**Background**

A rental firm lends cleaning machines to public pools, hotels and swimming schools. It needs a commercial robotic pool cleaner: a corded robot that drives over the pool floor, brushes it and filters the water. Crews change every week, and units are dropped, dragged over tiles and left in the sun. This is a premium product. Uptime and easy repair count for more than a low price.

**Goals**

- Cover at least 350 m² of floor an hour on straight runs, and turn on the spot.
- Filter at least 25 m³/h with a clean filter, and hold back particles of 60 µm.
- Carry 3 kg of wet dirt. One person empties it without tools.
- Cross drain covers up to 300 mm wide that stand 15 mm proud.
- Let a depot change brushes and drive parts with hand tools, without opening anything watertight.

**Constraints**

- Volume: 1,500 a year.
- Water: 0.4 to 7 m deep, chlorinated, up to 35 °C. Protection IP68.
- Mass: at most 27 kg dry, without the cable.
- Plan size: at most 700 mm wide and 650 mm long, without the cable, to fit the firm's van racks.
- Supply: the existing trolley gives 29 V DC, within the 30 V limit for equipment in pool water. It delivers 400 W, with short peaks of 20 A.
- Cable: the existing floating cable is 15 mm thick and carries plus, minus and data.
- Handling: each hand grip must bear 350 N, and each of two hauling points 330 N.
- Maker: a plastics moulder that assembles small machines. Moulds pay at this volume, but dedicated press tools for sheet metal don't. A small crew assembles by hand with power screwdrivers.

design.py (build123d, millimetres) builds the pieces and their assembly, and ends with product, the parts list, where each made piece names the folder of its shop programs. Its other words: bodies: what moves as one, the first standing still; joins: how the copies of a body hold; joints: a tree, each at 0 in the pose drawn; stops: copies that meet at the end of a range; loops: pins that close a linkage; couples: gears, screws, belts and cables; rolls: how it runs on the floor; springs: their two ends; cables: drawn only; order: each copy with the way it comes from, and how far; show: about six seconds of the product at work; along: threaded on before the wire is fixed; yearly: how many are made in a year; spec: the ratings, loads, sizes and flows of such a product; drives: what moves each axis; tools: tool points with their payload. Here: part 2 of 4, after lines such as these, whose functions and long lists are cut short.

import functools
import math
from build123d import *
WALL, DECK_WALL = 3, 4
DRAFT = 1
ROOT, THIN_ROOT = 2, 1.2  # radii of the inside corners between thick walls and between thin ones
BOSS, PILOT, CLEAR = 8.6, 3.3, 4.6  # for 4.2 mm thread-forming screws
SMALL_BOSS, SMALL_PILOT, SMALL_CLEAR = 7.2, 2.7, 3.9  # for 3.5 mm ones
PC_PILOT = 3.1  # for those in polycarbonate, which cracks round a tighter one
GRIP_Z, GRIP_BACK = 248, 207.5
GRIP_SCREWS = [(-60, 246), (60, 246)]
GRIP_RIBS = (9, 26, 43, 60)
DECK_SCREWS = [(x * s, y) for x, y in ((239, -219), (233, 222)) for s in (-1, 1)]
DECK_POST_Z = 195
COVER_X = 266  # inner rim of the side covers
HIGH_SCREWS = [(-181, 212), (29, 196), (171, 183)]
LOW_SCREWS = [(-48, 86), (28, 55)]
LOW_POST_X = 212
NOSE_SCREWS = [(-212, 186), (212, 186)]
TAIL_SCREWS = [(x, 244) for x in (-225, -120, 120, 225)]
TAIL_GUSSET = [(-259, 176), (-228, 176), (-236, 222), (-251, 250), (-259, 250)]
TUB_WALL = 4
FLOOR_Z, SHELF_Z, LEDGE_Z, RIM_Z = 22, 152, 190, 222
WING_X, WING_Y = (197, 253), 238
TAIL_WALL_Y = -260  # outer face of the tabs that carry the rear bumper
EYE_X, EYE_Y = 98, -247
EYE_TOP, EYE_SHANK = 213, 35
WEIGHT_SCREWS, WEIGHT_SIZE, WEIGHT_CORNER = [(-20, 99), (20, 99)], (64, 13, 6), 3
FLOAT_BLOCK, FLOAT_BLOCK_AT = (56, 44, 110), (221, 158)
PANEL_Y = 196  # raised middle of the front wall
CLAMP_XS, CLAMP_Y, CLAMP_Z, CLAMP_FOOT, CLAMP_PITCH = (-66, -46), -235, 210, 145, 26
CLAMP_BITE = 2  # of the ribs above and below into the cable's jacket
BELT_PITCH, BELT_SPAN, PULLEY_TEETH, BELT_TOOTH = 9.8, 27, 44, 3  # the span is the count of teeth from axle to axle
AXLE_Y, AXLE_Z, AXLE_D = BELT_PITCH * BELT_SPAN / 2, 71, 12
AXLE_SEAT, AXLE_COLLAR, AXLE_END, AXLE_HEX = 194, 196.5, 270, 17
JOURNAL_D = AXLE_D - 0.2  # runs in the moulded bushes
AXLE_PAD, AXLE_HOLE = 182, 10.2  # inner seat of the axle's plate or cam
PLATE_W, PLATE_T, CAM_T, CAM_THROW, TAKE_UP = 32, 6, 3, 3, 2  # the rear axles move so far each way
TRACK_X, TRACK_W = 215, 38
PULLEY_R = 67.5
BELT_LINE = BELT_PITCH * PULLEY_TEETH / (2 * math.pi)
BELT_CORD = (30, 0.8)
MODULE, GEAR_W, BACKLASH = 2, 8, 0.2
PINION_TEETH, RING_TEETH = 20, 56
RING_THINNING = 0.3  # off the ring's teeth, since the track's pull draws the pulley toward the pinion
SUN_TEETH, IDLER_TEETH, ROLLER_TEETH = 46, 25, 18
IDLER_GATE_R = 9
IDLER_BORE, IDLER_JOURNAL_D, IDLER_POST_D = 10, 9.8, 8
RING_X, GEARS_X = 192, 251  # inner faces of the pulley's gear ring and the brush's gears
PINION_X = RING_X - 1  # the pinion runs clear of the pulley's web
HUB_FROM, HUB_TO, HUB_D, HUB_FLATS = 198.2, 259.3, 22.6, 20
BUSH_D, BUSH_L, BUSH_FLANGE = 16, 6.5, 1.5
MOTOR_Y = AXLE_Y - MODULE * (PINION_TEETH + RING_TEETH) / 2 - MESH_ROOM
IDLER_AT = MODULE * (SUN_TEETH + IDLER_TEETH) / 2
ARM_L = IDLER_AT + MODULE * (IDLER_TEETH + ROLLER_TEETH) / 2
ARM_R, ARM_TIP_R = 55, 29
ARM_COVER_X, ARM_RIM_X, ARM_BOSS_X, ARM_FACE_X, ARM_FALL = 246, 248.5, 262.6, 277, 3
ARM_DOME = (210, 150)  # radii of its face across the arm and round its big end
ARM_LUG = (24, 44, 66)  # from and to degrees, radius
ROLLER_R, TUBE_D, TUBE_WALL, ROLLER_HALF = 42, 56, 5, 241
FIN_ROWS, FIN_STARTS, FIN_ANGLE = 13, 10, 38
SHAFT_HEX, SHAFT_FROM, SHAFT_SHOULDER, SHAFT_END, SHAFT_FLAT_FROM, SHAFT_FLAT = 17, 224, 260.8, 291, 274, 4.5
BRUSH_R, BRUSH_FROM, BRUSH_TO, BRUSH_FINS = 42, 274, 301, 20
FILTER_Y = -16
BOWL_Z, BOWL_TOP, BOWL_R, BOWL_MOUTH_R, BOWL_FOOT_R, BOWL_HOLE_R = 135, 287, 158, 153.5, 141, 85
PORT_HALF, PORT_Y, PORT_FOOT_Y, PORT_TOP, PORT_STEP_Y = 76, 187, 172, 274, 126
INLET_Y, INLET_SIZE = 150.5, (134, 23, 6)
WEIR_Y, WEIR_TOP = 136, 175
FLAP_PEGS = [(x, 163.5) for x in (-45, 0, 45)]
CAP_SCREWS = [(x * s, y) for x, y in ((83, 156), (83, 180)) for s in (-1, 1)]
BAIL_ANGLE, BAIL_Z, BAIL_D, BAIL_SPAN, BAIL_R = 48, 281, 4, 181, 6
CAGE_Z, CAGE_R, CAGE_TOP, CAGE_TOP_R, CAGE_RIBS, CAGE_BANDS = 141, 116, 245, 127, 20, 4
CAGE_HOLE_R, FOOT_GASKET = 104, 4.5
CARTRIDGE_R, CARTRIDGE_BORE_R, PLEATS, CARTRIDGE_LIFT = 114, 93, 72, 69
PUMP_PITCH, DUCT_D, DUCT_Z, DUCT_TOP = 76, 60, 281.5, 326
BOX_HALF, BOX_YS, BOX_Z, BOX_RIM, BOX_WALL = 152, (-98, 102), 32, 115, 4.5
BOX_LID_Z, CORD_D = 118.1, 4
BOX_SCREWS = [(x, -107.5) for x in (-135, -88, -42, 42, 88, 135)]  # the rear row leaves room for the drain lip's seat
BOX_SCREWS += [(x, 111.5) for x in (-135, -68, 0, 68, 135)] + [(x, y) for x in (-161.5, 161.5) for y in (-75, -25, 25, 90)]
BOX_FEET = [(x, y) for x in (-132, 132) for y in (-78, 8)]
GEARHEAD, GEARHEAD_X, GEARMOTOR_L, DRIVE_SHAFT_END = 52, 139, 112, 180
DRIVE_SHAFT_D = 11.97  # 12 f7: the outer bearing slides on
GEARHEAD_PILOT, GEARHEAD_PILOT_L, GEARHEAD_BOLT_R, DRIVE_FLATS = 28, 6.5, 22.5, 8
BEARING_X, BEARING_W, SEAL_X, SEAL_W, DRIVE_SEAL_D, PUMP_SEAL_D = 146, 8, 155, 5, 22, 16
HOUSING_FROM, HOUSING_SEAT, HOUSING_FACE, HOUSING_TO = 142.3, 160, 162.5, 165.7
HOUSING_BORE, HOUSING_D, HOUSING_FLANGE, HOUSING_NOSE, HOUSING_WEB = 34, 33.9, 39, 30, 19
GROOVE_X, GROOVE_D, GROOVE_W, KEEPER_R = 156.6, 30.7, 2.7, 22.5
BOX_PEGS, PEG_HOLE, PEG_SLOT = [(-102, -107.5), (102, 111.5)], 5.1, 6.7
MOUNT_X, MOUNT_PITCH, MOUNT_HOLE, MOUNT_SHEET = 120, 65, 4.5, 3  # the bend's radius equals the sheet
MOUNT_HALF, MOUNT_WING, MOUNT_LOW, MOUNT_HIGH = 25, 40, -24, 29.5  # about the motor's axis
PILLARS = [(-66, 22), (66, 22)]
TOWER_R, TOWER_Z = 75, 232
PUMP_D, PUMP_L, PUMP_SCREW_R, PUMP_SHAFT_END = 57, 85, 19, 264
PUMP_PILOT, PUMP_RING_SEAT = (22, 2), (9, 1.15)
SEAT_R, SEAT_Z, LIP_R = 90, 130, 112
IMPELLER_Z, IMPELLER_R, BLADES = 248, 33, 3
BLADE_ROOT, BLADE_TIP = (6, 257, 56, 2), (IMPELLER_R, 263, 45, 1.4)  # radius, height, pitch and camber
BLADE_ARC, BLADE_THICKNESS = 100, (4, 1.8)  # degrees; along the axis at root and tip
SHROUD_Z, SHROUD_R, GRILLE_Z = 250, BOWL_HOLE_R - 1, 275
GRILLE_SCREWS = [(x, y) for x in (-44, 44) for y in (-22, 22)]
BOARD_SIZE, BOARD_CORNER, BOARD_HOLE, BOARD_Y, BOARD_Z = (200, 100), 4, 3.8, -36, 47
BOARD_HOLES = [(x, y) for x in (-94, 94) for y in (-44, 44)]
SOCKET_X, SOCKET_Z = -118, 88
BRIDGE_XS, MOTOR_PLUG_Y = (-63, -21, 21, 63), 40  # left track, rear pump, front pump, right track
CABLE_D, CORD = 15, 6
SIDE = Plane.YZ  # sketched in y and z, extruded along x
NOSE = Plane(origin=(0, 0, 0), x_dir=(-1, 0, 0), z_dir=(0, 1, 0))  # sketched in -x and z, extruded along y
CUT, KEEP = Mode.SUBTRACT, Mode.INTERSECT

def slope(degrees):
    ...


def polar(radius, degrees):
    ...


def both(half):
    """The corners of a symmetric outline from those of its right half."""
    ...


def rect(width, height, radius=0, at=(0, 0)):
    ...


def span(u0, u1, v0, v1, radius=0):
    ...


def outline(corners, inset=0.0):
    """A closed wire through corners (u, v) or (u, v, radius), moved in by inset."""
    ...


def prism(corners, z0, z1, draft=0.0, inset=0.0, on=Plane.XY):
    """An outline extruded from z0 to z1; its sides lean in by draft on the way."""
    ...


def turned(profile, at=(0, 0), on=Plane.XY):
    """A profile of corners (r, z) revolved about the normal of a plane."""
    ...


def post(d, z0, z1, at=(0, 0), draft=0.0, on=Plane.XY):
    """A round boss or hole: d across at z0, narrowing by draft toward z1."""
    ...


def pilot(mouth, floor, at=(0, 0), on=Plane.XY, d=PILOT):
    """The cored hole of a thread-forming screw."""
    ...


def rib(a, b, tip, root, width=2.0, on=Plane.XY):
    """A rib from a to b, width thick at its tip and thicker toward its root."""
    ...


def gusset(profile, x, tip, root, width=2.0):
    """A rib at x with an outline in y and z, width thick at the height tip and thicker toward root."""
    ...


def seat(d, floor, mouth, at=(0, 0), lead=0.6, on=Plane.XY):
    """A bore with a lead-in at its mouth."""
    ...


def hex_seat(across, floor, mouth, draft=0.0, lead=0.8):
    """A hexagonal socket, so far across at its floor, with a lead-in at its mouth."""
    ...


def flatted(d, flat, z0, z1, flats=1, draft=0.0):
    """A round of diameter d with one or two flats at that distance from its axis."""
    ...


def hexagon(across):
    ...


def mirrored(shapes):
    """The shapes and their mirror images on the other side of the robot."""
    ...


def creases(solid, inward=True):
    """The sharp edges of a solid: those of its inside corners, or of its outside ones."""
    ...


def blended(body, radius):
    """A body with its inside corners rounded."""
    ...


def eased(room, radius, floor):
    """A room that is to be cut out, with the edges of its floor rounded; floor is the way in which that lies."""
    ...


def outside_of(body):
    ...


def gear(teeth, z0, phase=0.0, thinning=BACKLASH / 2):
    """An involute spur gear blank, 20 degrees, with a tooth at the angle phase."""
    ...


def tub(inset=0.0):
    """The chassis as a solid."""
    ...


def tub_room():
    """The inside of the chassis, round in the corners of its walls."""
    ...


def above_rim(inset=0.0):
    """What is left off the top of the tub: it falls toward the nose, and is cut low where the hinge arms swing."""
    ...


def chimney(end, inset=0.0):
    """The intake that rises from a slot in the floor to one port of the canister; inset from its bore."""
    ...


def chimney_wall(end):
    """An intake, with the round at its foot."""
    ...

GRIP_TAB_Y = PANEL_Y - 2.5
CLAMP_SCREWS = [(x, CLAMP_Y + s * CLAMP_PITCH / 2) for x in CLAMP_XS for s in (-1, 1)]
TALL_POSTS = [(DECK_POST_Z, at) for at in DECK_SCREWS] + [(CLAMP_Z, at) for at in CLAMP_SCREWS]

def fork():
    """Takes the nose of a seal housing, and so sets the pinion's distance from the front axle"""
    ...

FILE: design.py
def make_chassis():
    floor = FLOOR_Z + TUB_WALL
    rear, front = axles = [(s * AXLE_Y, AXLE_Z) for s in (-1, 1)]
    eye_rib = [(-259, 176), (-224, 176), (-224, LEDGE_Z), (EYE_Y + 7, EYE_TOP - 1), (-259, EYE_TOP - 1)]
    with BuildPart() as inside:
        add([post(BOSS + 0.6, DECK_POST_Z, SHELF_Z, at, -0.6) for at in DECK_SCREWS])
        add([post(BOSS, CLAMP_Z, CLAMP_FOOT, at, -0.6) for at in CLAMP_SCREWS] + [rib((x, CLAMP_Y - 10), (x, CLAMP_Y + 10), CLAMP_Z - CABLE_D / 2 - 0.5 + CLAMP_BITE, CLAMP_FOOT, 2.4) for x in CLAMP_XS])
        add([rib((-186, y), (186, y), BOX_Z, FLOOR_Z) for y in (-120, -50, 50, 106)] + [rib((x, -190), (x, 190), BOX_Z, FLOOR_Z) for x in (-90, 90)])
        add(mirrored([rib((168, y), (190, y), SHELF_Z - 10, FLOOR_Z, 1.4) for y in (-166, -98, 166)]))
        add(mirrored([prism(span(y - PLATE_W / 2 - 1, y + PLATE_W / 2 + 1, z - PLATE_W / 2, z + 26), AXLE_PAD, 186, on=SIDE) for y, z in axles]))
        add(mirrored([rib((174, y + s * (PLATE_W / 2 + 1.3)), (190, y + s * (PLATE_W / 2 + 1.3)), z + 7, FLOOR_Z) for y, z in axles for s in (-1, 1)]))  # guides of axle plates and cams
        add(mirrored([rib((174, AXLE_Y), (190, AXLE_Y), AXLE_Z - PLATE_W / 2, FLOOR_Z), *fork()]))
        add([gusset(TAIL_GUSSET, x + s * 7, 252, 176, 2.4) for x, _ in TAIL_SCREWS for s in (-1, 1)])  # the rear grip hangs on these
        add(mirrored([post(13, EYE_TOP, LEDGE_Z, (EYE_X, EYE_Y), -0.6), gusset(eye_rib, EYE_X, EYE_TOP, 176, 2.8), rib((EYE_X - 18, EYE_Y), (TAIL_SCREWS[2][0] - 7, EYE_Y), EYE_TOP - 1, LEDGE_Z, 2.4)]))  # bosses of the lifting eyes
        add([prism(rect(12, 14, 0, at), PANEL_Y - 4.5, PANEL_Y, on=NOSE) for at in WEIGHT_SCREWS] + [prism(rect(9, 9, 0, at), WING_Y - 4.2, WING_Y, on=NOSE) for at in NOSE_SCREWS])
        add(outside_of(tub(TUB_WALL / 2)), mode=CUT)
    with BuildPart() as outside:
        add([post(18, AXLE_SEAT, 185, front, -DRAFT, SIDE), prism(rect(18 + 2 * TAKE_UP, 18, 8.9, rear), AXLE_SEAT, 185, -DRAFT, on=SIDE)])  # axle bosses with their gussets
        for at in axles:
            add([rib((at[0] + u, at[1] + v), (at[0] + 4 * u, at[1] + 4 * v), AXLE_SEAT - 1, 185, 2.4, SIDE) for u, v in (polar(8, a) for a in range(0, 360, 60))])
        add([post(BOSS, COVER_X, 256.5, at, -DRAFT, SIDE) for at in HIGH_SCREWS] + [post(BOSS, LOW_POST_X, 185, at, -0.6, SIDE) for at in LOW_SCREWS])
    with BuildPart() as tabs:
        add(prism(both([(72, 196), (66, 256, 6)]), GRIP_TAB_Y - 1, GRIP_TAB_Y + 6, on=NOSE) & prism([(GRIP_TAB_Y + 0.3, 196), (GRIP_TAB_Y + 4.1, 196), (GRIP_TAB_Y + 4.1, 260), (GRIP_TAB_Y + 1.1, 260)], -80, 80, on=SIDE))
        add([post(BOSS, GRIP_BACK - WALL, GRIP_TAB_Y + 3, at, -DRAFT, NOSE) for at in GRIP_SCREWS])
        add(mirrored([rib((x, 170), (x, 254), GRIP_BACK - WALL, GRIP_TAB_Y + 1.2, 2.2, NOSE) for x in GRIP_RIBS]))  # the grip is screwed against these ribs
        add([prism(both([(14, RIM_Z - 1), (8, z + 8, 6)]), TAIL_WALL_Y + WALL, TAIL_WALL_Y, on=NOSE).moved(Pos(x, 0, 0)) for x, z in TAIL_SCREWS])
    holes = [seat(AXLE_HOLE, 180, AXLE_SEAT, front, on=SIDE), prism(rect(AXLE_HOLE + 2 * TAKE_UP, AXLE_HOLE, AXLE_HOLE / 2, rear), 180, 200, on=SIDE)]
    holes += [post(22, 180, 200, (MOTOR_Y, AXLE_Z), on=SIDE), post(6, FLOOR_Z - 1, floor + 1, (172, MOTOR_Y + 10))]  # the pinion's hub runs clear of the wall
    holes += [pilot(COVER_X, 250, at, SIDE) for at in HIGH_SCREWS] + [pilot(LOW_POST_X, 187, at, SIDE) for at in LOW_SCREWS]
    holes += [post(6.3, LEDGE_Z, EYE_TOP, (EYE_X, EYE_Y), -0.55)]
    holes += [prism(rect(5, 11, 0, (-x, 80)), 180, 205, on=NOSE) for x in range(4, 60, 9)] + [prism(rect(14, 7, 0, (-42, 94)), 188, 205, on=NOSE)]  # drain slots
    holes += [prism(rect(w, 6, 0, (-x, z)), 183, 200, on=NOSE) for x, z, w in ((112, 88, 12), (160, 86, 5))]
    holes += [prism(rect(w, 5, 0, (-x, z)), -184, -200, on=NOSE) for x, z, w in ((40, 74, 12), (108, 80, 12), (160, 78, 8))] + [post(6, -184, -215, (-16, 104), on=NOSE)]
    holes += [prism(rect(40, 5, 2, (135, y)), FLOOR_Z - 1, floor + 1) for y in (-145, -30, 75, 140)]
    screw_holes = [pilot(top, top - 16, at) for top, at in TALL_POSTS] + [post(6, CLAMP_FOOT, top - 18.5, at, 0.6) for top, at in TALL_POSTS if at[1] > -240]  # tall posts are cored from below
    screw_holes += [post(CLEAR + 0.4, FLOOR_Z - 1, floor + 1, at) for at in BOX_FEET] + [pilot(GRIP_BACK - WALL, 190, at, NOSE) for at in GRIP_SCREWS]
    screw_holes += [post(CLEAR, y - 7, y + 7, at, on=NOSE) for y, places in ((WING_Y, NOSE_SCREWS), (TAIL_WALL_Y, TAIL_SCREWS), (PANEL_Y, WEIGHT_SCREWS)) for at in places]
    with BuildPart() as chassis:
        add(blended(tub(), ROOT))
        add([tub_room(), above_rim(), *(chimney(end) for end in (-1, 1))], mode=CUT)
        add([inside.part, *mirrored([outside.part]), tabs.part, *(chimney_wall(end) for end in (-1, 1))])
        add(mirrored(holes) + screw_holes, mode=CUT)
    return chassis.part


def make_trim_weight():
    with BuildPart() as weight:
        with BuildSketch():
            RectangleRounded(*WEIGHT_SIZE[:2], WEIGHT_CORNER)
            with Locations(*((x, 0) for x, _ in WEIGHT_SCREWS)):
                Circle(2, mode=CUT)
        extrude(amount=WEIGHT_SIZE[2])
    return weight.part


def make_trim_float():
    """Two stand high in the nose, against the gearmotors' weight. Under water they leave 1.3 kg on the tracks and 0.5 kg on each roller; the pumps' jets add 1 kg on the tracks."""
    with BuildPart() as block:
        add(prism(rect(*FLOAT_BLOCK[:2], 8), 0, FLOAT_BLOCK[2], 1.5))
        fillet(block.faces().sort_by(Axis.Z)[-1].edges(), 6)
    return block.part


def make_cable_clamp():
    with BuildPart() as clamp:
        add(prism(rect(CLAMP_PITCH + 10, 12, 5), 0, 3))
        add(post(CABLE_D + 5, -6, 6, (0, -0.5), on=NOSE) & prism(rect(30, 30), 0, 20))
        add([post(CABLE_D, -7, 7, (0, -0.5), on=NOSE), *(post(CLEAR, -1, 5, (s * CLAMP_PITCH / 2, 0)) for s in (-1, 1))], mode=CUT)
        add(turned([(CABLE_D / 2 + 1, -1.8), (CABLE_D / 2 + 1, 1.8), (CABLE_D / 2 - CLAMP_BITE, 0.5), (CABLE_D / 2 - CLAMP_BITE, -0.5)], (0, -0.5), NOSE) & prism(rect(30, 30), 0, 20))  # tooth
        add([post(8.4, 3, 12, (s * CLAMP_PITCH / 2, 0), -2) for s in (-1, 1)], mode=CUT)
    return clamp.part


# ---------------------------------------------------------------- running gear

AXLE_FROM, AXLE_THREAD_TO = 166, 184
AXLE_TAP, SHAFT_TAP, TAP_RUN_OUT = 14, 12, 3


def make_axle():
    """A stub axle from hexagon bar: M10 inside the chassis, a collar, the journal, and M6 for the arm's screw"""
    r = JOURNAL_D / 2
    with BuildPart() as axle:
        add(turned([(0, AXLE_FROM), (4, AXLE_FROM), (5, AXLE_FROM + 1), (5, AXLE_SEAT), (r, AXLE_SEAT), (r, AXLE_END - 0.5), (r - 0.5, AXLE_END), (0, AXLE_END)]))
        add(prism(hexagon(AXLE_HEX), AXLE_SEAT, AXLE_COLLAR))
        add(tapped(6, 1, AXLE_END, AXLE_TAP), mode=CUT)
    return axle.part


def make_axle_plate():
    """The nut of a front axle. It stands between two ribs, so the axle is screwed in from outside."""
    with BuildPart() as plate:
        with BuildSketch():
            RectangleRounded(PLATE_W, PLATE_W, 3)
            Circle(5, mode=CUT)
        extrude(amount=PLATE_T)
    return plate.part


CAM_HOLE = 10.5
CAM_EDGE = [((p := Vector(*polar(PLATE_W / math.sqrt(2), a))).X, p.Y + CAM_THROW, r) for a, r in ((90, 3), (0, PLATE_W / 2 - 0.5), (-90, PLATE_W / 2 - 0.5), (180, PLATE_W / 2 - 0.5))]


def make_tension_cam():
    """An eccentric washer between two ribs. Turned by its point, it draws a rear axle back along its slot until the track has 60 N in each run; the axle's nut locks it."""
    with BuildPart() as cam:
        with BuildSketch():
            add(Face(outline(CAM_EDGE[::-1])))
            Circle(CAM_HOLE / 2, mode=CUT)
        extrude(amount=CAM_T)
    return cam.part


def tapped(d, pitch, mouth, depth, way=-1):
    """A blind tapped hole along z, with the drill's run-out below it."""
    core, low = (d - pitch) / 2, mouth + way * (depth + TAP_RUN_OUT)
    return turned([(0, mouth), (d / 2, mouth), (d / 2, mouth + way * depth), (core, mouth + way * depth), (core, low), (0, low + way * core * slope(20))])


def bush_key(z, way=1, x=0.0, play=0.0):
    """The key that keeps a bush from turning in its seat, or with play its keyway."""
    return prism(span(x - BUSH_D / 2 + 0.5, x - BUSH_D / 2 - 0.8 - play, -0.8 - play, 0.8 + play), z, z + way * (3 + 2 * play))


def make_bush():
    """Its flange lies between its seat and the next piece on the axle, so it can't walk out."""
    with BuildPart() as bush:
        r, bore = BUSH_D / 2 + 0.04, AXLE_D / 2
        add(turned([(bore + 0.4, -BUSH_FLANGE), (10, -BUSH_FLANGE), (10, 0), (r, 0), (r, BUSH_L - 0.6), (r - 0.4, BUSH_L), (bore, BUSH_L), (bore, 0.4 - BUSH_FLANGE)]))
        add(bush_key(0))
    return bush.part


def make_pulley():
    """Two toothed rings with a groove between them for the track's guide rib, a gear ring inboard, and a hexagon that drives the sun gear."""
    step, root = 360 / PULLEY_TEETH, PULLEY_R - BELT_TOOTH - 0.4
    teeth = [polar(r, k * step + a) for k in range(PULLEY_TEETH) for r, a in ((PULLEY_R, -2.7), (root, -1.8), (root, 1.8), (PULLEY_R, 2.7))]
    web, edge = RING_X + GEAR_W, TRACK_X + TRACK_W / 2 - 1
    middle, r = (HUB_FROM + HUB_TO) / 2, BUSH_D / 2
    with BuildPart() as wheel:
        add(post(2 * root - 3, TRACK_X - 2.5, TRACK_X + 2.5))
        add(post(117, web, TRACK_X, draft=-DRAFT))
        add([post(2 * root - 6.4, web, TRACK_X - 1.5, draft=DRAFT).cut(post(117, web, TRACK_X, draft=-DRAFT)), post(2 * root - 6.4, edge + 1, TRACK_X + 1.5, draft=DRAFT), post(111, web + DECK_WALL, edge, draft=-DRAFT)], mode=CUT)
        add([rib(polar(10, a), polar(56.5, a), TRACK_X + 1.5, web + 1) for a in range(0, 360, 45)])
        add([post(HUB_D + 1.2, HUB_FROM, web + 1), post(HUB_D + 1.2, web + 1, GEARS_X, draft=0.6), post(HUB_D, GEARS_X, HUB_TO, draft=0.6) & prism(hexagon(HUB_FLATS + 0.16), GEARS_X, HUB_TO, 0.6)])
        add(turned([(0, HUB_FROM), (r, HUB_FROM), (r, HUB_FROM + BUSH_L), (r - 0.3, middle), (r, HUB_TO - BUSH_L), (r, HUB_TO), (0, HUB_TO)]), mode=CUT)
        add([bush_key(HUB_FROM, play=0.1), bush_key(HUB_TO, -1, play=0.1)], mode=CUT)
    with BuildPart() as pulley:
        add([wheel.part, gear(RING_TEETH, RING_X, thinning=RING_THINNING).cut(post(100.6, web, RING_X - 1, draft=-DRAFT)),
             prism(teeth, TRACK_X - 2.5, web + 1.5, 0.6).cut(post(2 * root - 6.4, web, TRACK_X - 1.5, draft=DRAFT)),
             prism(teeth, TRACK_X + 2.5, edge, 0.6).cut(post(2 * root - 6.4, edge + 1, TRACK_X + 1.5, draft=DRAFT))])
    return pulley.part


def track_band(r0, r1, width):
    """A band along the track's run, between two radii about the axles."""
    inner, outer = (outline(rect(2 * AXLE_Y + 2 * r, 2 * r, r)) for r in (r0, r1))
    return Solid.extrude(Pos(0, 0, -width / 2) * Face(outer, [inner]), (0, 0, width))


def make_track_cord():
    """Aramid cords on the pitch line, which keep the track from stretching."""
    width, thickness = BELT_CORD
    with BuildPart() as cord:
        add(track_band(BELT_LINE - thickness / 2, BELT_LINE + thickness / 2, width))
    return cord.part

def track_places(shift=0.0):
    """The places of a track's teeth, or with a shift of 0.5 of the gaps between them."""
    bends = [Pos(s * AXLE_Y, 0) * Rot(0, 0, (k + shift) * 360 / PULLEY_TEETH - 90 * s) for s in (-1, 1) for k in range(PULLEY_TEETH // 2)]
    return bends + [Pos(s * (AXLE_Y - (k + shift) * BELT_PITCH), 0) * Rot(0, 0, 90 * s) for s in (-1, 1) for k in range(BELT_SPAN)]


def make_track():
    """An endless toothed belt with a guide rib along its middle, moulded over its cords. They lie on flights of the mould, which leave a groove between each two teeth."""
    run = lambda r: Face(outline(rect(2 * AXLE_Y + 2 * r, 2 * r, r)))
    with BuildSketch() as gaps:
        add(run(PULLEY_R))
        with Locations(*track_places(0.5)):
            Polygon(*(corner[:2] for corner in span(PULLEY_R - 1, BELT_LINE, -0.6, 0.6)), align=None)
        add(run(BELT_LINE - BELT_CORD[1] / 2), mode=KEEP)
        with Locations(*track_places()):
            Polygon((PULLEY_R - BELT_TOOTH, -1.7), (PULLEY_R + 0.5, -2.9), (PULLEY_R + 0.5, 2.9), (PULLEY_R - BELT_TOOTH, 1.7), align=None, mode=CUT)
    with BuildPart() as track:
        add(track_band(PULLEY_R - BELT_TOOTH - 1, AXLE_Z, TRACK_W))
        add([make_track_cord(), *(Solid.extrude(Pos(0, 0, s * 2) * gaps.face(), (0, 0, s * TRACK_W)) for s in (-1, 1))], mode=CUT)
    return track.part


def make_pinion():
    """Its long hub reaches through the chassis wall and takes the gearmotor's two flats"""
    with BuildPart() as pinion:
        add([gear(PINION_TEETH, PINION_X, 180 / PINION_TEETH), post(19, PINION_X, 166, draft=0.6)])
        add(flatted(12, DRIVE_FLATS / 2, DRIVE_SHAFT_END, 165, 2, -0.55), mode=CUT)
        add([post(11.6, DRIVE_SHAFT_END + WALL, PINION_X + GEAR_W, draft=-DRAFT), post(4.4, 170, 190)], mode=CUT)
        add(turned([(9.3, PINION_X + WALL), (14.5, PINION_X + WALL), (14.8, PINION_X + GEAR_W), (9, PINION_X + GEAR_W)]), mode=CUT)
    return pinion.part


def brush_gear(teeth, hub, rim_wall=2.8):
    """A gear of the brush drive, cored from both sides between its hub and its rim"""
    rim = MODULE * (teeth - 2.5) / 2 - rim_wall
    with BuildPart() as wheel:
        add(gear(teeth, GEARS_X))
        for face, way in ((GEARS_X, 1), (GEARS_X + GEAR_W, -1)):
            add(turned([(hub, face), (rim, face), (rim - 0.2, face + way * 2.5), (hub + 0.2, face + way * 2.5)]), mode=CUT)
    return wheel.part


def make_sun_gear():
    with BuildPart() as sun:
        add([brush_gear(SUN_TEETH, HUB_D / 2 + 3), post(HUB_D + 5, GEARS_X + GEAR_W, ARM_BOSS_X - 0.3)])
        add(seat(HUB_D + 0.1, ARM_BOSS_X, GEARS_X, lead=0.8) & hex_seat(HUB_FLATS + 0.3, ARM_BOSS_X, GEARS_X), mode=CUT)
    return sun.part


def make_idler():
    with BuildPart() as idler:
        add(brush_gear(IDLER_TEETH, 7.5))
        add(post(4, GEARS_X + GEAR_W, GEARS_X + GEAR_W - 3, (0, IDLER_GATE_R), -2))  # pad that takes the gate, clear of the arm's boss
        add(seat(IDLER_BORE, GEARS_X + GEAR_W, GEARS_X), mode=CUT)
    return idler.part


def make_roller_gear():
    hub = SHAFT_HEX / 2 + 3
    with BuildPart() as wheel:
        add([brush_gear(ROLLER_TEETH, hub, 2), post(2 * hub, GEARS_X + GEAR_W, SHAFT_SHOULDER)])
        add(hex_seat(SHAFT_HEX + 0.1, SHAFT_SHOULDER, GEARS_X), mode=CUT)
    return wheel.part


def teardrop(z, inset=0.0):
    """The outline of a swing arm."""
    lean = math.degrees(math.acos((ARM_R - ARM_TIP_R) / ARM_L))
    big = [Vector(*polar(ARM_R - inset, a), z) for a in (lean, 180, -lean)]
    small = [Vector(*polar(ARM_TIP_R - inset, a), z) + Vector(ARM_L, 0) for a in (-lean, 0, lean)]
    return Wire([Edge.make_three_point_arc(*big), Edge.make_line(big[2], small[0]), Edge.make_three_point_arc(*small), Edge.make_line(small[2], big[0])])


def arm_body(inset=0.0):
    """The arm as a solid: its face is domed and falls toward the tip, and its edge is rounded."""
    across, end = (radius - inset for radius in ARM_DOME)
    ridge = Plane(origin=(0, 0, ARM_FACE_X - ARM_DOME[0]), x_dir=(0, 1, 0), z_dir=(1, 0, -slope(ARM_FALL)))
    with BuildPart() as body:
        add(Solid.make_loft([teardrop(ARM_RIM_X - inset, inset), teardrop(ARM_FACE_X + 8, inset + 0.65)], ruled=True))
        add(turned([(0, -end), (across, -end, end), (across, 2 * ARM_L), (0, 2 * ARM_L)], on=ridge), mode=KEEP)
        fillet([edge for edge in body.edges() if all(ARM_BOSS_X < (edge @ t).Z < ARM_FACE_X - 2 - inset for t in (0, 0.5, 1))], 3.5 - inset)
    return body.part


def arm_slits():
    """Drain slits: one in each flank and two at the tip."""
    return [prism(span(92, 110, 254, 257.5), s * 24, s * 70, on=Plane.XZ) for s in (-1, 1)] + [prism(span(-6, 6, z, z + 2.5), ARM_L + 22, ARM_L + 70, on=SIDE) for z in (253, 260)]


IDLER_FOOT, IDLER_SEAT = GEARS_X - 0.3, GEARS_X + GEAR_W + 0.3
JOURNAL_EDGE = 0.2


def make_arm():
    start, end, reach = ARM_LUG
    with BuildPart() as bosses:
        add([post(BUSH_D + 8.4, ARM_BOSS_X, 290, draft=-DRAFT), post(BUSH_D + 6, ARM_BOSS_X, 290, (ARM_L, 0), -DRAFT), post(12.6, IDLER_SEAT, 290, (IDLER_AT, 0), -DRAFT)])
        add(arm_body(1.2), mode=KEEP)
    with BuildPart() as arm:
        add(arm_body())
        for s in (-1, 1):  # lugs that end the swing
            lug = [polar(r, 180 + s * a) for r, a in ((ARM_R - 2, start), (reach, start), (reach, end), (ARM_R - 2, end))]
            add(prism(lug, ARM_RIM_X, COVER_X + 4, 0.5))
            add(prism([polar(r, 180 + s * a) for r, a in ((ARM_R + 0.5, start + 2.5), (reach - 2.6, start + 2.5), (reach - 2.6, end - 2.5), (ARM_R + 0.5, end - 2.5))], ARM_RIM_X, COVER_X + 1.5, 0.5), mode=CUT)
        add(arm_body(2.5), mode=CUT)
        add(bosses.part)
        add([post(BUSH_D, ARM_BOSS_X, 290, at) for at in ((0, 0), (ARM_L, 0))] + [post(19, AXLE_END - 0.4, 290, draft=-DRAFT)], mode=CUT)
        add([post(SMALL_CLEAR, 250, 270, (IDLER_AT, 0)), post(7.6, IDLER_SEAT + WALL, 290, (IDLER_AT, 0), -DRAFT), *arm_slits(), *(bush_key(ARM_BOSS_X, 1, x, 0.1) for x in (0, ARM_L))], mode=CUT)
    return arm.part


def make_arm_cover():
    r = IDLER_POST_D / 2 + 0.03
    with BuildPart() as cover:
        add(Solid.extrude(Face(teardrop(ARM_COVER_X)), (0, 0, ARM_RIM_X - ARM_COVER_X)))
        add(Solid.extrude(Face(teardrop(ARM_RIM_X, 2.8), [teardrop(ARM_RIM_X, 4.6)]), (0, 0, 2.2)))  # lip that enters the housing
        add([post(d, ARM_RIM_X, IDLER_FOOT, at) for d, at in ((HUB_D + 6, (0, 0)), (13, (IDLER_AT, 0)), (SHAFT_HEX + 9, (ARM_L, 0)))])
        add(turned([(0, IDLER_FOOT), (r, IDLER_FOOT), (r, IDLER_SEAT - 1), (r - 0.3, IDLER_SEAT), (0, IDLER_SEAT)], (IDLER_AT, 0)))  # post for the idler's journal
        add([post(HUB_D + 0.7, 240, 260), post(SHAFT_HEX + 3.4, 240, 260, (ARM_L, 0)), pilot(IDLER_SEAT, ARM_COVER_X, (IDLER_AT, 0), d=SMALL_PILOT)], mode=CUT)
    return cover.part


def make_idler_journal():
    """A steel sleeve on which an idler runs. It is pressed onto the cover's post, and the arm's boss keeps it there"""
    with BuildPart() as journal:
        with BuildSketch(Plane.XY.offset(IDLER_FOOT)):
            Circle(IDLER_JOURNAL_D / 2)
            Circle(IDLER_POST_D / 2, mode=CUT)
        extrude(amount=IDLER_SEAT - IDLER_FOOT)
        chamfer(journal.edges().filter_by(GeomType.CIRCLE), JOURNAL_EDGE)
    return journal.part


def make_roller_shaft():
    """A stub of hexagon bar at each end of a roller, which so stays light under water: a journal, a flat, and M5 in both ends"""
    r = JOURNAL_D / 2
    with BuildPart() as shaft:
        add(prism(hexagon(SHAFT_HEX), SHAFT_FROM, SHAFT_SHOULDER))
        add(turned([(0, SHAFT_SHOULDER), (r, SHAFT_SHOULDER), (r, SHAFT_END - 0.5), (r - 0.5, SHAFT_END), (0, SHAFT_END)]))
        add([prism(span(-9, 9, SHAFT_FLAT, 9), SHAFT_FLAT_FROM, SHAFT_END), tapped(5, 0.8, SHAFT_END, SHAFT_TAP), tapped(5, 0.8, SHAFT_FROM, SHAFT_TAP, 1)], mode=CUT)
    return shaft.part


def make_roller_tube():
    with BuildPart() as tube:
        with BuildSketch():
            Circle(TUBE_D / 2)
            Circle(TUBE_D / 2 - TUBE_WALL, mode=CUT)
        extrude(amount=ROLLER_HALF, both=True)
    return tube.part


def make_roller_hub():
    """Cemented into the tube; its socket takes a stub shaft, which a screw draws onto the socket's floor."""
    r, end, foot = TUBE_D / 2 - TUBE_WALL - 0.05, ARM_COVER_X - 0.5, SHAFT_FROM - WALL
    with BuildPart() as hub:
        add(turned([(0, end), (12.5, end), (12.5, end - 1.5, 1), (TUBE_D / 2 + 5, end - 1.5, 1), (TUBE_D / 2 + 5, ROLLER_HALF), (r, ROLLER_HALF), (r - 0.2, foot + 1), (r - 0.8, foot), (r - 2.6, foot), (r - 3, ROLLER_HALF, THIN_ROOT), (12.2, ROLLER_HALF, THIN_ROOT), (11.9, foot), (0, foot)]))
        add([rib(polar(11, a), polar(r - 2, a), foot + 1, ROLLER_HALF + 1, 1.6) for a in range(0, 360, 60)])
        add([hex_seat(SHAFT_HEX + 0.02, SHAFT_FROM, end, 0.55), post(5.4, foot, SHAFT_FROM)], mode=CUT)
        add([post(6, ROLLER_HALF - 1, end, polar(16.5, a)) for a in range(30, 360, 60)], mode=CUT)  # the tube floods and drains
    return hub.part


@functools.cache
def make_right_sleeve():
    """Half a roller's rubber: flaps that stand in right-handed helices."""
    root, step = TUBE_D / 2 + 2.5, ROLLER_HALF / FIN_ROWS
    corner = math.sqrt(ROLLER_R**2 - (14 * math.cos(math.radians(FIN_ANGLE))) ** 2) - 0.2
    flap = Rot(FIN_ANGLE, 0, 0) * prism([(root - 3, -10), (corner, -14), (ROLLER_R - 0.1, -4), (ROLLER_R - 0.1, 4), (corner, 14), (root - 3, 10)], -1.1, 1.1)
    with BuildPart() as sleeve:
        add(post(2 * root, 0, ROLLER_HALF))
        add([Pos(0, 0, (row + 0.5) * step + 0.4 * (FIN_ROWS // 2 - row) / (FIN_ROWS // 2)) * Rot(0, 0, k * 360 / FIN_STARTS) * flap for row in range(FIN_ROWS) for k in range(FIN_STARTS)])
        add([seat(TUBE_D - 1.4, ROLLER_HALF / 2, mouth, lead=2.2) for mouth in (0, ROLLER_HALF)], mode=CUT)  # stretched over the tube
    return sleeve.part


def make_left_sleeve():
    with BuildPart() as sleeve:
        add(mirror(make_right_sleeve(), Plane.XZ, mode=Mode.PRIVATE))
    return sleeve.part


def make_side_brush():
    step = 360 / BRUSH_FINS
    fins = [((p := Vector(r, t).rotate(Axis.Z, k * step)).X, p.Y) for k in range(BRUSH_FINS) for r, t in ((12, -1.2), (BRUSH_R + 1, -1.2), (BRUSH_R + 1, 1.2), (12, 1.2))]
    with BuildPart() as brush:
        add(prism(fins, BRUSH_FROM, BRUSH_TO, 0.6))
        add(turned([(0, BRUSH_FROM), (BRUSH_R, BRUSH_FROM), (BRUSH_R - 0.5, BRUSH_TO - 4, 7), (24, BRUSH_TO, 20), (12.6, BRUSH_TO - 3), (12.6, SHAFT_END + 2), (0, SHAFT_END + 2)]), mode=KEEP)
        add(turned([(0, BRUSH_FROM), (28, BRUSH_FROM), (27.5, SHAFT_END + WALL, 6), (0, SHAFT_END + WALL)]))
        add(turned([(9.6, BRUSH_FROM), (25, BRUSH_FROM), (24.5, SHAFT_END, 3), (10, SHAFT_END)]), mode=CUT)
        add([flatted(JOURNAL_D, SHAFT_FLAT, BRUSH_FROM, SHAFT_END), post(5.4, SHAFT_END, BRUSH_TO)], mode=CUT)
    return brush.part


# ---------------------------------------------------------------- filter, about its own axis


def bowl_blocks(inset=0.0):
    """What the canister is made up of: a tapered bowl, and a block across it that gives a channel in front and behind."""
    foot, grow = BOWL_Z + inset, inset / (BOWL_TOP - BOWL_Z)
    cone = turned([(0, foot), (BOWL_FOOT_R + (BOWL_MOUTH_R - BOWL_FOOT_R) * grow - inset, foot, 8 - inset), (BOWL_MOUTH_R - inset, BOWL_TOP), (0, BOWL_TOP)])
    ends = [Pos(0, 0, z) * outline(rect(2 * x, 2 * y, 8), inset) for z, x, y in ((foot, PORT_HALF - 3, PORT_FOOT_Y), (BOWL_TOP, PORT_HALF, PORT_Y + 1.5))]
    return cone, Solid.make_loft(ends, ruled=True)


def port_step():
    """Where the canister's wall is left low for a port cap."""
    return [prism(span(-96, 96, s * PORT_STEP_Y, s * 200), PORT_TOP, BOWL_TOP + 30) for s in (-1, 1)]


def bail_plane(end):
    """Sketched across the bail's axis, extruded out along it."""
    return Plane(origin=(0, 0, BAIL_Z), x_dir=(*polar(1, BAIL_ANGLE + 90 * end), 0), z_dir=(*polar(end, BAIL_ANGLE), 0))


def pivot_block(end, inset=0.0):
    turn = Rot(0, 0, BAIL_ANGLE + 90 - 90 * end)
    return turn * prism(span(150, BAIL_SPAN - BAIL_R - 1, -10, 10, 3), BOWL_TOP - 0.5 - inset, PORT_TOP - 12 - inset, 0.6, inset)


def make_canister():
    (cone, channels), under = bowl_blocks(WALL), BOWL_TOP - WALL
    with BuildPart() as room:
        add(channels)
        add(weirs := [rib((-PORT_HALF, s * WEIR_Y), (PORT_HALF, s * WEIR_Y), WEIR_TOP, BOWL_Z, 1.8) for s in (-1, 1)], mode=CUT)  # over which the water enters
        fillet([edge for edge in creases(room.solid(), False) if (edge @ 0.5).Z < WEIR_TOP - 1], THIN_ROOT)
        add(cone.cut(*weirs))
    with BuildPart() as canister:
        add(bowl_blocks())
        fillet(creases(canister.solid()), THIN_ROOT)
        add(turned([(BOWL_MOUTH_R - 2, BOWL_TOP), (BOWL_R, BOWL_TOP), (BOWL_R - 0.05, under), (BOWL_MOUTH_R + 1, under), (BOWL_MOUTH_R - 2, under - 3)]))  # its flange is the land of the lid's gasket
        add([pivot_block(end) for end in (-1, 1)] + [post(SMALL_BOSS, PORT_TOP, PORT_TOP - 12, (x, s * y), DRAFT) for x, y in CAP_SCREWS for s in (-1, 1)])
        add([prism(span(math.copysign(PORT_HALF - 2, x), x, s * y - 1.5, s * y + 1.5), PORT_TOP, PORT_TOP - 12, 0.6) for x, y in CAP_SCREWS for s in (-1, 1)])
        add([room.part, *port_step()], mode=CUT)
        add([Rot(0, 0, BAIL_ANGLE + turn) * prism(span(150, BAIL_SPAN - BAIL_R - 4, -7, 7, 1), PORT_TOP - 13, BOWL_TOP - WALL, 0.6).cut(post(2 * BOWL_MOUTH_R + 0.2, BOWL_TOP, 240, draft=4.6)) for turn in (0, 180)], mode=CUT)
        for s in (-1, 1):
            add(prism(rect(*INLET_SIZE, (0, s * INLET_Y)), BOWL_Z, BOWL_Z - 5, 2, 0.3))  # spigot that enters the intake
            add(prism(rect(*INLET_SIZE, (0, s * INLET_Y)), BOWL_Z - 6, BOWL_Z + WALL + 0.5, -0.6, 2.8), mode=CUT)
            add([post(3.1, BOWL_Z + WALL, BOWL_Z + 8, (x, s * y), DRAFT) for x, y in FLAP_PEGS])
            add([post(BAIL_D + 0.4, BOWL_R + 2.5, BAIL_SPAN, on=bail_plane(s)), *(pilot(PORT_TOP, PORT_TOP - 13, (x, s * y), d=PC_PILOT) for x, y in CAP_SCREWS)], mode=CUT)
        add(post(2 * BOWL_HOLE_R, BOWL_Z - 1, BOWL_Z + 5), mode=CUT)
    return canister.part


def make_port_cap():
    with BuildPart() as cap:
        add(prism(both([(95.6, PORT_STEP_Y + 0.4), (95.6, 135), (PORT_HALF + 1, 146), (PORT_HALF + 1, PORT_Y + 1, 8)]), PORT_TOP, PORT_TOP + WALL))
        add([prism(rect(18, 10, 4.9, (x - math.copysign(4, x), y)), PORT_TOP, PORT_TOP + WALL) for x, y in CAP_SCREWS if y > 160] + [prism(rect(18, 10, 4.9, (x - math.copysign(4, x), y)), PORT_TOP, PORT_TOP + WALL) for x, y in CAP_SCREWS if y < 160])
        add(turned([(BOWL_MOUTH_R - 4, PORT_TOP), (BOWL_MOUTH_R + 2, PORT_TOP), (BOWL_MOUTH_R + 2, PORT_TOP + WALL), (BOWL_MOUTH_R + 0.3, PORT_TOP + WALL, THIN_ROOT), (BOWL_MOUTH_R, BOWL_TOP), (BOWL_MOUTH_R - 3, BOWL_TOP)]) & prism(span(-95.6, 95.6, PORT_STEP_Y + 0.4, 200), PORT_TOP, BOWL_TOP))  # its share of the rim
        add(post(2 * BOWL_MOUTH_R - 8, PORT_TOP - 1, PORT_TOP + 4), mode=CUT)
        add([post(SMALL_CLEAR, PORT_TOP, PORT_TOP + WALL, at) for at in CAP_SCREWS], mode=CUT)
    return cap.part


FLAP_EDGE, FLAP_HOLE = span(-68.5, 68.5, WEIR_Y + 3.4, PORT_FOOT_Y - WALL - 1.3, 6), 3.2


def make_flap():
    with BuildPart() as flap:  # non-return flap
        with BuildSketch():
            add(Face(outline(FLAP_EDGE)))
            with Locations(*FLAP_PEGS):
                Circle(FLAP_HOLE / 2, mode=CUT)
        extrude(amount=1)
    return flap.part


BAIL_TIP, BAIL_LEAN = BOWL_R + 4, 5  # the bow falls short of a half circle by BAIL_LEAN at each end
BAIL_ARC = (BAIL_SPAN - BAIL_R) / math.cos(math.radians(BAIL_LEAN)) + BAIL_R


def bail_path():
    """The bail's centre line, lying down, with its axis along x."""
    centre = Vector(0, -(BAIL_ARC - BAIL_R) * math.sin(math.radians(BAIL_LEAN)) + BAIL_R)
    tip, heel, bow = Vector(BAIL_TIP, 0), Vector(BAIL_SPAN - BAIL_R, 0), centre + Vector(*polar(BAIL_ARC, BAIL_LEAN))
    other = lambda p: Vector(-p.X, p.Y)
    return Wire([Edge.make_line(tip, heel), Edge.make_tangent_arc(heel, (1, 0), bow), Edge.make_three_point_arc(bow, centre + Vector(0, BAIL_ARC), other(bow)), Edge.make_tangent_arc(other(heel), (-1, 0), other(bow)), Edge.make_line(other(heel), other(tip))])


def make_bail():
    with BuildPart() as bail:
        with BuildSketch(Plane.YZ.offset(BAIL_TIP)):
            Circle(BAIL_D / 2)
        sweep(path=bail_path())
    return bail.part


CAGE_EDGE_R = BOWL_MOUTH_R - 4.4


def cage_r(z):
    return CAGE_R + (CAGE_TOP_R - CAGE_R) * (z - CAGE_Z) / (CAGE_TOP - CAGE_Z)


def cage_bands():
    step = (CAGE_TOP - CAGE_Z - 2) / CAGE_BANDS
    return [(CAGE_Z + 2 + k * step, CAGE_Z + (k + 1) * step) for k in range(CAGE_BANDS)]


def make_cage():
    """The coarse screen's frame: a floor ring for the cartridge, a ribbed cone, a funnel and a flange with two finger slots"""
    floor, top, edge = BOWL_Z + WALL, BOWL_TOP - 0.3, CAGE_EDGE_R
    fin = [(CARTRIDGE_R + 0.4, CAGE_Z - 1), (CAGE_R + 1, CAGE_Z - 1), (CAGE_TOP_R + 1, CAGE_TOP), (CARTRIDGE_R + 3, CAGE_TOP - 12), (CARTRIDGE_R + 1.2, CAGE_TOP - 20)]
    guide = prism(fin, -2, 2, on=Plane.XZ) & rib((100, 0), (140, 0), CAGE_TOP, CAGE_Z - 1, 0.9)  # centres the cartridge
    with BuildPart() as cage:
        add(turned([(CAGE_HOLE_R, floor), (CAGE_R + 1.7, floor), (CAGE_TOP_R + 2, CAGE_TOP), (CAGE_TOP_R + 6, top - WALL - 0.2, THIN_ROOT), (edge, top - WALL), (edge, top), (CAGE_TOP_R + 3.7, top, 4), (CAGE_TOP_R, CAGE_TOP), (CAGE_R, CAGE_Z, THIN_ROOT), (CAGE_HOLE_R, CAGE_Z)]))
        step = 360 / CAGE_RIBS
        for middle in range(-2, 3):  # five columns of windows face each of four sides
            windows = [[(polar(cage_r(z) + 1, middle * step + s * (step / 2 - 1))[1], z) for s, z in ((-1, low), (1, low), (1, high), (-1, high))] for low, high in cage_bands()]
            add([Rot(0, 0, turn) * prism(window, 78, 135, on=SIDE) for window in windows for turn in range(0, 360, 90)], mode=CUT)
        add([Rot(0, 0, (k + 0.5) * step) * guide for k in range(0, CAGE_RIBS, 4)])
        with BuildSketch(Plane.XY.offset(top)):
            for turn in (0, 180):
                SlotArc(Edge.make_circle(139.8, start_angle=turn - 11, end_angle=turn + 11), 13)
        extrude(amount=-WALL - 1, mode=CUT)
    return cage.part


def make_mesh():
    with BuildPart() as mesh:
        add(turned([(cage_r(z) + t, z) for z, t in ((CAGE_Z, 2), (CAGE_Z, 2.3), (CAGE_TOP, 2.3), (CAGE_TOP, 2))]))
    return mesh.part


CARTRIDGE_H = BOWL_TOP - CAGE_Z


def make_end_ring():
    """A channel in which the pleats are potted."""
    r, R = CARTRIDGE_BORE_R, CARTRIDGE_R
    with BuildPart() as ring:
        add(turned([(r, 0, 2), (R, 0, 3), (R + 0.2, 12), (R - 1.8, 12), (R - 2.1, 3.5), (r + 2.1, 3.5), (r + 1.8, 12), (r - 0.2, 12)]))
    return ring.part


def make_pleats():
    def fold(shift):
        return [polar(r + shift * 0.5, (k + t) * 360 / PLEATS + a * shift) for k in range(PLEATS) for r, t, a in ((CARTRIDGE_R - 3, -0.13, -0.2), (CARTRIDGE_R - 3, 0.13, 0.2), (CARTRIDGE_BORE_R + 3, 0.4, 0.2), (CARTRIDGE_BORE_R + 3, 0.6, -0.2))]
    with BuildPart() as pleats:
        add(Solid.extrude(Pos(0, 0, 3.5) * Face(outline(fold(0.7)), [outline(fold(-0.7))]), (0, 0, CARTRIDGE_H - 7)))
    return pleats.part


def make_core_ring():
    with BuildPart() as ring:
        add(turned([(CARTRIDGE_BORE_R - 0.6, -3), (CARTRIDGE_BORE_R + 2.6, -3), (CARTRIDGE_BORE_R + 2.6, 3), (CARTRIDGE_BORE_R - 0.5, 3)]))
    return ring.part


# ---------------------------------------------------------------- motor box and pumps


def box_edge():
    return span(-BOX_HALF, BOX_HALF, *BOX_YS, 12)


def box_body(inset=0.0):
    return prism(box_edge(), BOX_RIM, BOX_Z + inset, DRAFT, inset)


def band(inner, outer, z0, z1):
    """A band round the box's rim, between two insets."""
    return prism(box_edge(), z0, z1, inset=outer).cut(prism(box_edge(), z0, z1, inset=inner))


MOUNT_SCREWS = [(s * MOUNT_X, MOTOR_Y + t * MOUNT_PITCH / 2) for s in (-1, 1) for t in (-1, 1)]
BOARD_SCREWS = [(x, BOARD_Y + y) for x, y in BOARD_HOLES]
MOUNT_Z = AXLE_Z + MOUNT_HIGH
GEARHEAD_BOLTS = [polar(GEARHEAD_BOLT_R, a) for a in range(45, 360, 90)]
KEEPER = (MOTOR_Y, AXLE_Z + KEEPER_R)
SOCKET_Y = BOX_YS[0] + (BOX_RIM - SOCKET_Z) * slope(DRAFT)
SOCKET = Plane(origin=(SOCKET_X, SOCKET_Y, SOCKET_Z), x_dir=(1, 0, 0), z_dir=(0, -1, -slope(DRAFT)))
CORD_AT = -0.6  # inset of the sealing cord from the box's wall


def make_box():
    floor, shaft = BOX_Z + BOX_WALL, (MOTOR_Y, AXLE_Z)
    with BuildPart() as box:
        add([box_body(), prism(box_edge(), BOX_RIM, BOX_RIM - 3.5, inset=-15)])
        add(Solid.make_loft([Pos(0, 0, BOX_RIM - 3.5) * outline(box_edge(), -15), Pos(0, 0, BOX_RIM - 4) * outline(box_edge(), 1)], ruled=True))
        fillet(creases(box.solid()), ROOT)
        add(mirrored([post(HOUSING_BORE + 7, HOUSING_SEAT, BOX_HALF - 3, shaft, -DRAFT, SIDE), post(BOSS, HOUSING_FACE, BOX_HALF - 3, KEEPER, -DRAFT, SIDE)]))
        add(eased(box_body(BOX_WALL), ROOT, (0, 0, -1)), mode=CUT)
        add([band(CORD_AT + 4.6, CORD_AT + 2.5, BOX_RIM, BOX_LID_Z), band(CORD_AT - 2.5, CORD_AT - 4.6, BOX_RIM, BOX_LID_Z)])  # groove of the sealing cord
        add([post(BOSS + 0.4, BOX_LID_Z, BOX_RIM - 12, at, 0.6) for at in BOX_SCREWS] + [post(BOSS + 0.4, BOX_Z + 1, FLOOR_Z + TUB_WALL, at, DRAFT) for at in BOX_FEET])
        add([post(BOSS, floor + 6, floor - 1, at, -DRAFT) for at in BOX_FEET] + [post(SMALL_BOSS, BOARD_Z, floor - 1, at, -DRAFT) for at in BOARD_SCREWS])
        add([turned([(0, BOX_RIM), (2.5, BOX_RIM), (2.44, BOX_LID_Z + 5), (1.7, BOX_LID_Z + 6.5), (0, BOX_LID_Z + 6.5)], at) for at in BOX_PEGS])  # pegs that locate the cover
        add(post(4, BOARD_Z, floor - 1, (0, BOARD_Y + MOTOR_PLUG_Y), -DRAFT))  # backs the board at the pumps' plugs
        add([post(BOSS, MOUNT_Z, floor - 1, at, -0.6) for at in MOUNT_SCREWS])
        add([rib((x - u, y - v), (x + u, y + v), BOX_LID_Z, floor - 1, 2.4) for x, y in PILLARS for u, v in ((6, 0), (0, 5))])  # prop floor and cover apart under water
        add(mirrored([rib((x, MOTOR_Y - 31), (x, MOTOR_Y + 31), AXLE_Z - 14, floor - 1, 2.6) for x in (MOUNT_X - 16, MOUNT_X + 14)]))  # cradles
        add([rib((-149, y), (149, y), floor + 6, floor - 1, 2.4) for y in (-64, -34, -6, 22, 56)] + [rib((x, -95), (x, 99), floor + 6, floor - 1, 2.4) for x in (-81.5, 81.5)])  # the floor bears 7 m of water
        holes = [prism(rect(GEARHEAD + 0.6, GEARHEAD + 0.6, 0, (MOTOR_Y, AXLE_Z)), -GEARHEAD_X, GEARHEAD_X, on=SIDE)]
        holes += mirrored([seat(HOUSING_BORE, GEARHEAD_X, HOUSING_SEAT, shaft, 1, SIDE), post(HOUSING_FLANGE + 0.3, HOUSING_SEAT, HOUSING_TO, shaft, on=SIDE), pilot(HOUSING_FACE, HOUSING_FACE - 13.5, KEEPER, SIDE)])
        holes += [pilot(BOX_LID_Z, BOX_RIM - 13, at) for at in BOX_SCREWS] + [pilot(FLOOR_Z + TUB_WALL, floor + 3, at) for at in BOX_FEET] + [pilot(BOARD_Z, floor - 1.7, at, d=SMALL_PILOT) for at in BOARD_SCREWS]
        holes += [pilot(MOUNT_Z, MOUNT_Z - 16, at) for at in MOUNT_SCREWS] + [post(5.6, BOX_Z, MOUNT_Z - 19, at, 0.6) for at in MOUNT_SCREWS] + [post(20.3, -6, 2, on=SOCKET)]
        add(holes, mode=CUT)
    return box.part


PUMPS = [(0, FILTER_Y + end * PUMP_PITCH / 2) for end in (-1, 1)]
PUMP_BOLTS = [polar(PUMP_SCREW_R, a) for a in range(45, 360, 90)]
SHROUD_SCREWS = [(x, FILTER_Y + y) for x, y in GRILLE_SCREWS]


def tower(inset=0.0):
    return turned([(0, BOX_LID_Z), (TOWER_R + 2 - inset, BOX_LID_Z), (TOWER_R - inset, TOWER_Z - inset, 6 - inset), (0, TOWER_Z - inset)], (0, FILTER_Y))


def peg_slot(floor, mouth, lead=0.6):
    """The second peg stands in a slot that points at the first, so that box and cover may shrink differently."""
    first, second = map(Vector, BOX_PEGS)
    slot, along = rect(PEG_SLOT, PEG_HOLE, PEG_HOLE / 2), Plane(origin=second, x_dir=second - first, z_dir=(0, 0, 1))
    return prism(slot, floor, mouth + lead, on=along).fuse(prism(slot, mouth + lead, mouth, -30, on=along))

def make_box_cover():
    """Each pump motor is centred by its pilot and screwed hard against the roof; an O-ring in a recess seals each screw's hole."""
    top, middle, roof = BOX_LID_Z + BOX_WALL, (0, FILTER_Y), TOWER_Z - BOX_WALL
    bolts = [(u, y + v) for _, y in PUMPS for u, v in PUMP_BOLTS]
    with BuildPart() as cover:
        add([prism(box_edge(), BOX_LID_Z, top, DRAFT, -15), tower()])
        add(turned([(SEAT_R - 3.2, top), (SEAT_R, top), (SEAT_R - 0.1, SEAT_Z - 0.8), (SEAT_R - 0.7, SEAT_Z), (SEAT_R - 3, SEAT_Z)], middle))  # seat of the drain lip
        add(mirrored([rib((math.sqrt((TOWER_R - 1)**2 - y * y), FILTER_Y + y), (144, FILTER_Y + 1.5 * y), BOX_LID_Z - 9, BOX_LID_Z + 1, 2.4) for y in (-48, -16, 16, 48)]))
        add([post(23, TOWER_Z + 11, TOWER_Z - 1, at, -DRAFT) for at in PUMPS] + [post(BOSS, SHROUD_Z, TOWER_Z - 1, at, -DRAFT) for at in SHROUD_SCREWS])
        add(tower(BOX_WALL), mode=CUT)
        add([seat(PUMP_SEAL_D, TOWER_Z, TOWER_Z + 11, at, 1) for at in PUMPS] + [post(10, roof, TOWER_Z, at) for at in PUMPS], mode=CUT)
        add([seat(PUMP_PILOT[0] + 0.2, roof + PUMP_PILOT[1] + 0.2, roof, at, 0.4) for at in PUMPS], mode=CUT)
        add([post(4.5, roof, TOWER_Z + 1, at) for at in bolts] + [post(PUMP_RING_SEAT[0], roof, roof + PUMP_RING_SEAT[1], at) for at in bolts], mode=CUT)
        add([pilot(SHROUD_Z, TOWER_Z - 0.2, at) for at in SHROUD_SCREWS] + [post(CLEAR + 0.4, BOX_LID_Z, top, at) for at in BOX_SCREWS], mode=CUT)
        add([seat(PEG_HOLE, top, BOX_LID_Z, BOX_PEGS[0]), peg_slot(top, BOX_LID_Z)], mode=CUT)
    return cover.part


def make_drain_lip():
    """The pumps' suction draws it against the canister's floor. Out of the pool the water's weight folds it down, and the canister empties through its filter."""
    foot, r = BOX_LID_Z + BOX_WALL, SEAT_R - 0.4
    with BuildPart() as lip:
        add(turned([(r, foot), (r + 2, foot), (r + 2, SEAT_Z - 1), (LIP_R, BOWL_Z - 0.6), (LIP_R, BOWL_Z + 0.4), (r + 1.5, SEAT_Z), (r, SEAT_Z)]))  # stretched over its seat
    return lip.part


def make_seal_housing():
    """Sits on the gearhead's pilot and carries the shaft's outer bearing and both seals, so that they run true to each other. Its nose lies in the chassis's fork."""
    r, web = HOUSING_D / 2, BEARING_X + BEARING_W
    with BuildPart() as housing:
        add(turned([(0, HOUSING_FROM), (r - 0.5, HOUSING_FROM), (r, HOUSING_FROM + 0.5), (r, HOUSING_SEAT), (HOUSING_FLANGE / 2, HOUSING_SEAT), (HOUSING_FLANGE / 2, HOUSING_FACE),
                    (HOUSING_NOSE / 2, HOUSING_FACE), (HOUSING_NOSE / 2, HOUSING_TO - 0.3), (HOUSING_NOSE / 2 - 0.3, HOUSING_TO), (0, HOUSING_TO)]))
        add(turned(span(GROOVE_D / 2, r + 1, GROOVE_X - GROOVE_W / 2, GROOVE_X + GROOVE_W / 2)), mode=CUT)
        add([seat(GEARHEAD_PILOT, web, HOUSING_FROM), post(HOUSING_WEB, web, SEAL_X), seat(DRIVE_SEAL_D, SEAL_X, HOUSING_TO)], mode=CUT)
    return housing.part


def make_box_cord():
    path = Pos(0, 0, BOX_RIM + CORD_D / 2) * outline(box_edge(), CORD_AT)
    with BuildPart() as cord:
        with BuildSketch(Plane(origin=path @ 0, z_dir=path % 0)):
            Circle(CORD_D / 2)
        sweep(path=path)
    return cord.part


def mount_leg(start):
    """Half the outline of the bracket's leg, which leaves the bend at start, and its two holes."""
    hole = start + GEARHEAD_X - MOUNT_X - MOUNT_SHEET
    return [(MOUNT_HALF, hole - 10, 1.5), (MOUNT_WING, hole - 10, 3), (MOUNT_WING, hole + 10, 3)], [(s * MOUNT_PITCH / 2, hole, MOUNT_HOLE) for s in (-1, 1)]


MOUNT_FACE_HOLES = [(0, 0, GEARHEAD_PILOT + 0.2), *((*at, 5.5) for at in GEARHEAD_BOLTS)]


def make_mount():
    """Screwed to the gearhead's face, and hung from two posts by its leg."""
    t, bend = MOUNT_SHEET, MOUNT_HIGH - MOUNT_SHEET
    over = Plane(origin=(0, MOUNT_HIGH, 0), x_dir=(1, 0, 0), z_dir=(0, 1, 0))
    leg, holes = mount_leg(t)
    with BuildPart() as mount:
        add([prism(both([(MOUNT_HALF, MOUNT_LOW, 3), (MOUNT_HALF, bend)]), 0, t), prism(both([(MOUNT_HALF, t), *leg]), 0, t, on=over)])
        add(turned(span(t, 2 * t, -MOUNT_HALF, MOUNT_HALF), (bend, -t), SIDE) & prism(span(-MOUNT_HALF, MOUNT_HALF, bend, bend + 2 * t), -t, t))
        add([post(d, 0, t, at) for *at, d in MOUNT_FACE_HOLES] + [post(d, 0, t, at, on=over) for *at, d in holes], mode=CUT)
    return mount.part


def make_gearmotor():
    face, tail = GEARHEAD_X, GEARHEAD_X - GEARMOTOR_L
    with BuildPart() as motor:
        add([prism(rect(GEARHEAD, GEARHEAD, 5), face - 46, face), post(GEARHEAD_PILOT - 0.03, face, face + GEARHEAD_PILOT_L)])
        add(turned([(0, tail), (24, tail, 3), (24, tail + 16), (25.5, tail + 16), (25.5, face - 46), (0, face - 46)]))
        add([post(12.1, face - 40, face + GEARHEAD_PILOT_L), post(18.1, face - 40, face - 34), *(post(5, face, face - 12, at) for at in GEARHEAD_BOLTS)], mode=CUT)
    return motor.part


def make_drive_shaft():
    with BuildPart() as shaft:
        add([post(DRIVE_SHAFT_D, GEARHEAD_X - 39, HOUSING_TO), post(18, GEARHEAD_X - 39.95, GEARHEAD_X - 34.05), flatted(DRIVE_SHAFT_D, DRIVE_FLATS / 2, HOUSING_TO, DRIVE_SHAFT_END, 2)])
        add(post(4, DRIVE_SHAFT_END, DRIVE_SHAFT_END - 11), mode=CUT)
    return shaft.part


def make_pump_motor():
    face = TOWER_Z - BOX_WALL
    with BuildPart() as motor:
        add(turned([(0, face - PUMP_L), (PUMP_D / 2 - 1.5, face - PUMP_L, 3), (PUMP_D / 2 - 1.5, face - 70), (PUMP_D / 2, face - 70), (PUMP_D / 2, face, 1), (0, face)]))
        add(post(PUMP_PILOT[0], face, face + PUMP_PILOT[1]))
        add([post(8.1, face - 70, face + PUMP_PILOT[1]), post(28.1, face - 62, face - 18), *(post(4, face, face - 9, at) for at in PUMP_BOLTS)], mode=CUT)
    return motor.part


def make_pump_rotor():
    face = TOWER_Z - BOX_WALL
    with BuildPart() as rotor:
        add([post(8, face - 69, IMPELLER_Z), post(28, face - 61.95, face - 18.05), flatted(8, 3.3, IMPELLER_Z, PUMP_SHAFT_END)])
        add(post(4, PUMP_SHAFT_END, PUMP_SHAFT_END - 11), mode=CUT)
    return rotor.part


def lip_seal(shaft, outside):
    """In its free size: the lip is tight on the shaft, and the rim in its seat."""
    r, R = shaft / 2 - 0.25, outside / 2 + 0.12
    with BuildPart() as seal:
        add(turned([(r + 0.6, 0), (R - 0.4, 0), (R, 0.7), (R, SEAL_W), (R - 1.2, SEAL_W), (R - 1.2, 1.4), (r + 1.6, 1.4), (r + 1.2, 4.4), (r, 4.4), (r, 3.4)]))
    return seal.part


def blade_line(place):
    """Root and tip of a blade's middle surface; the place runs from -1 at the leading edge to 1 at the trailing edge."""
    angle = place * BLADE_ARC / 2
    return [Vector(*polar(r, -angle), z + pitch * angle / 360 - camber * (1 - place**2)) for r, z, pitch, camber in (BLADE_ROOT, BLADE_TIP)]


def blade_section(place, share):
    upper, lower = ([point + Vector(0, 0, side * share * thickness / 2) for point, thickness in zip(blade_line(place), BLADE_THICKNESS)] for side in (1, -1))
    return Wire.make_polygon(lower + upper[::-1])
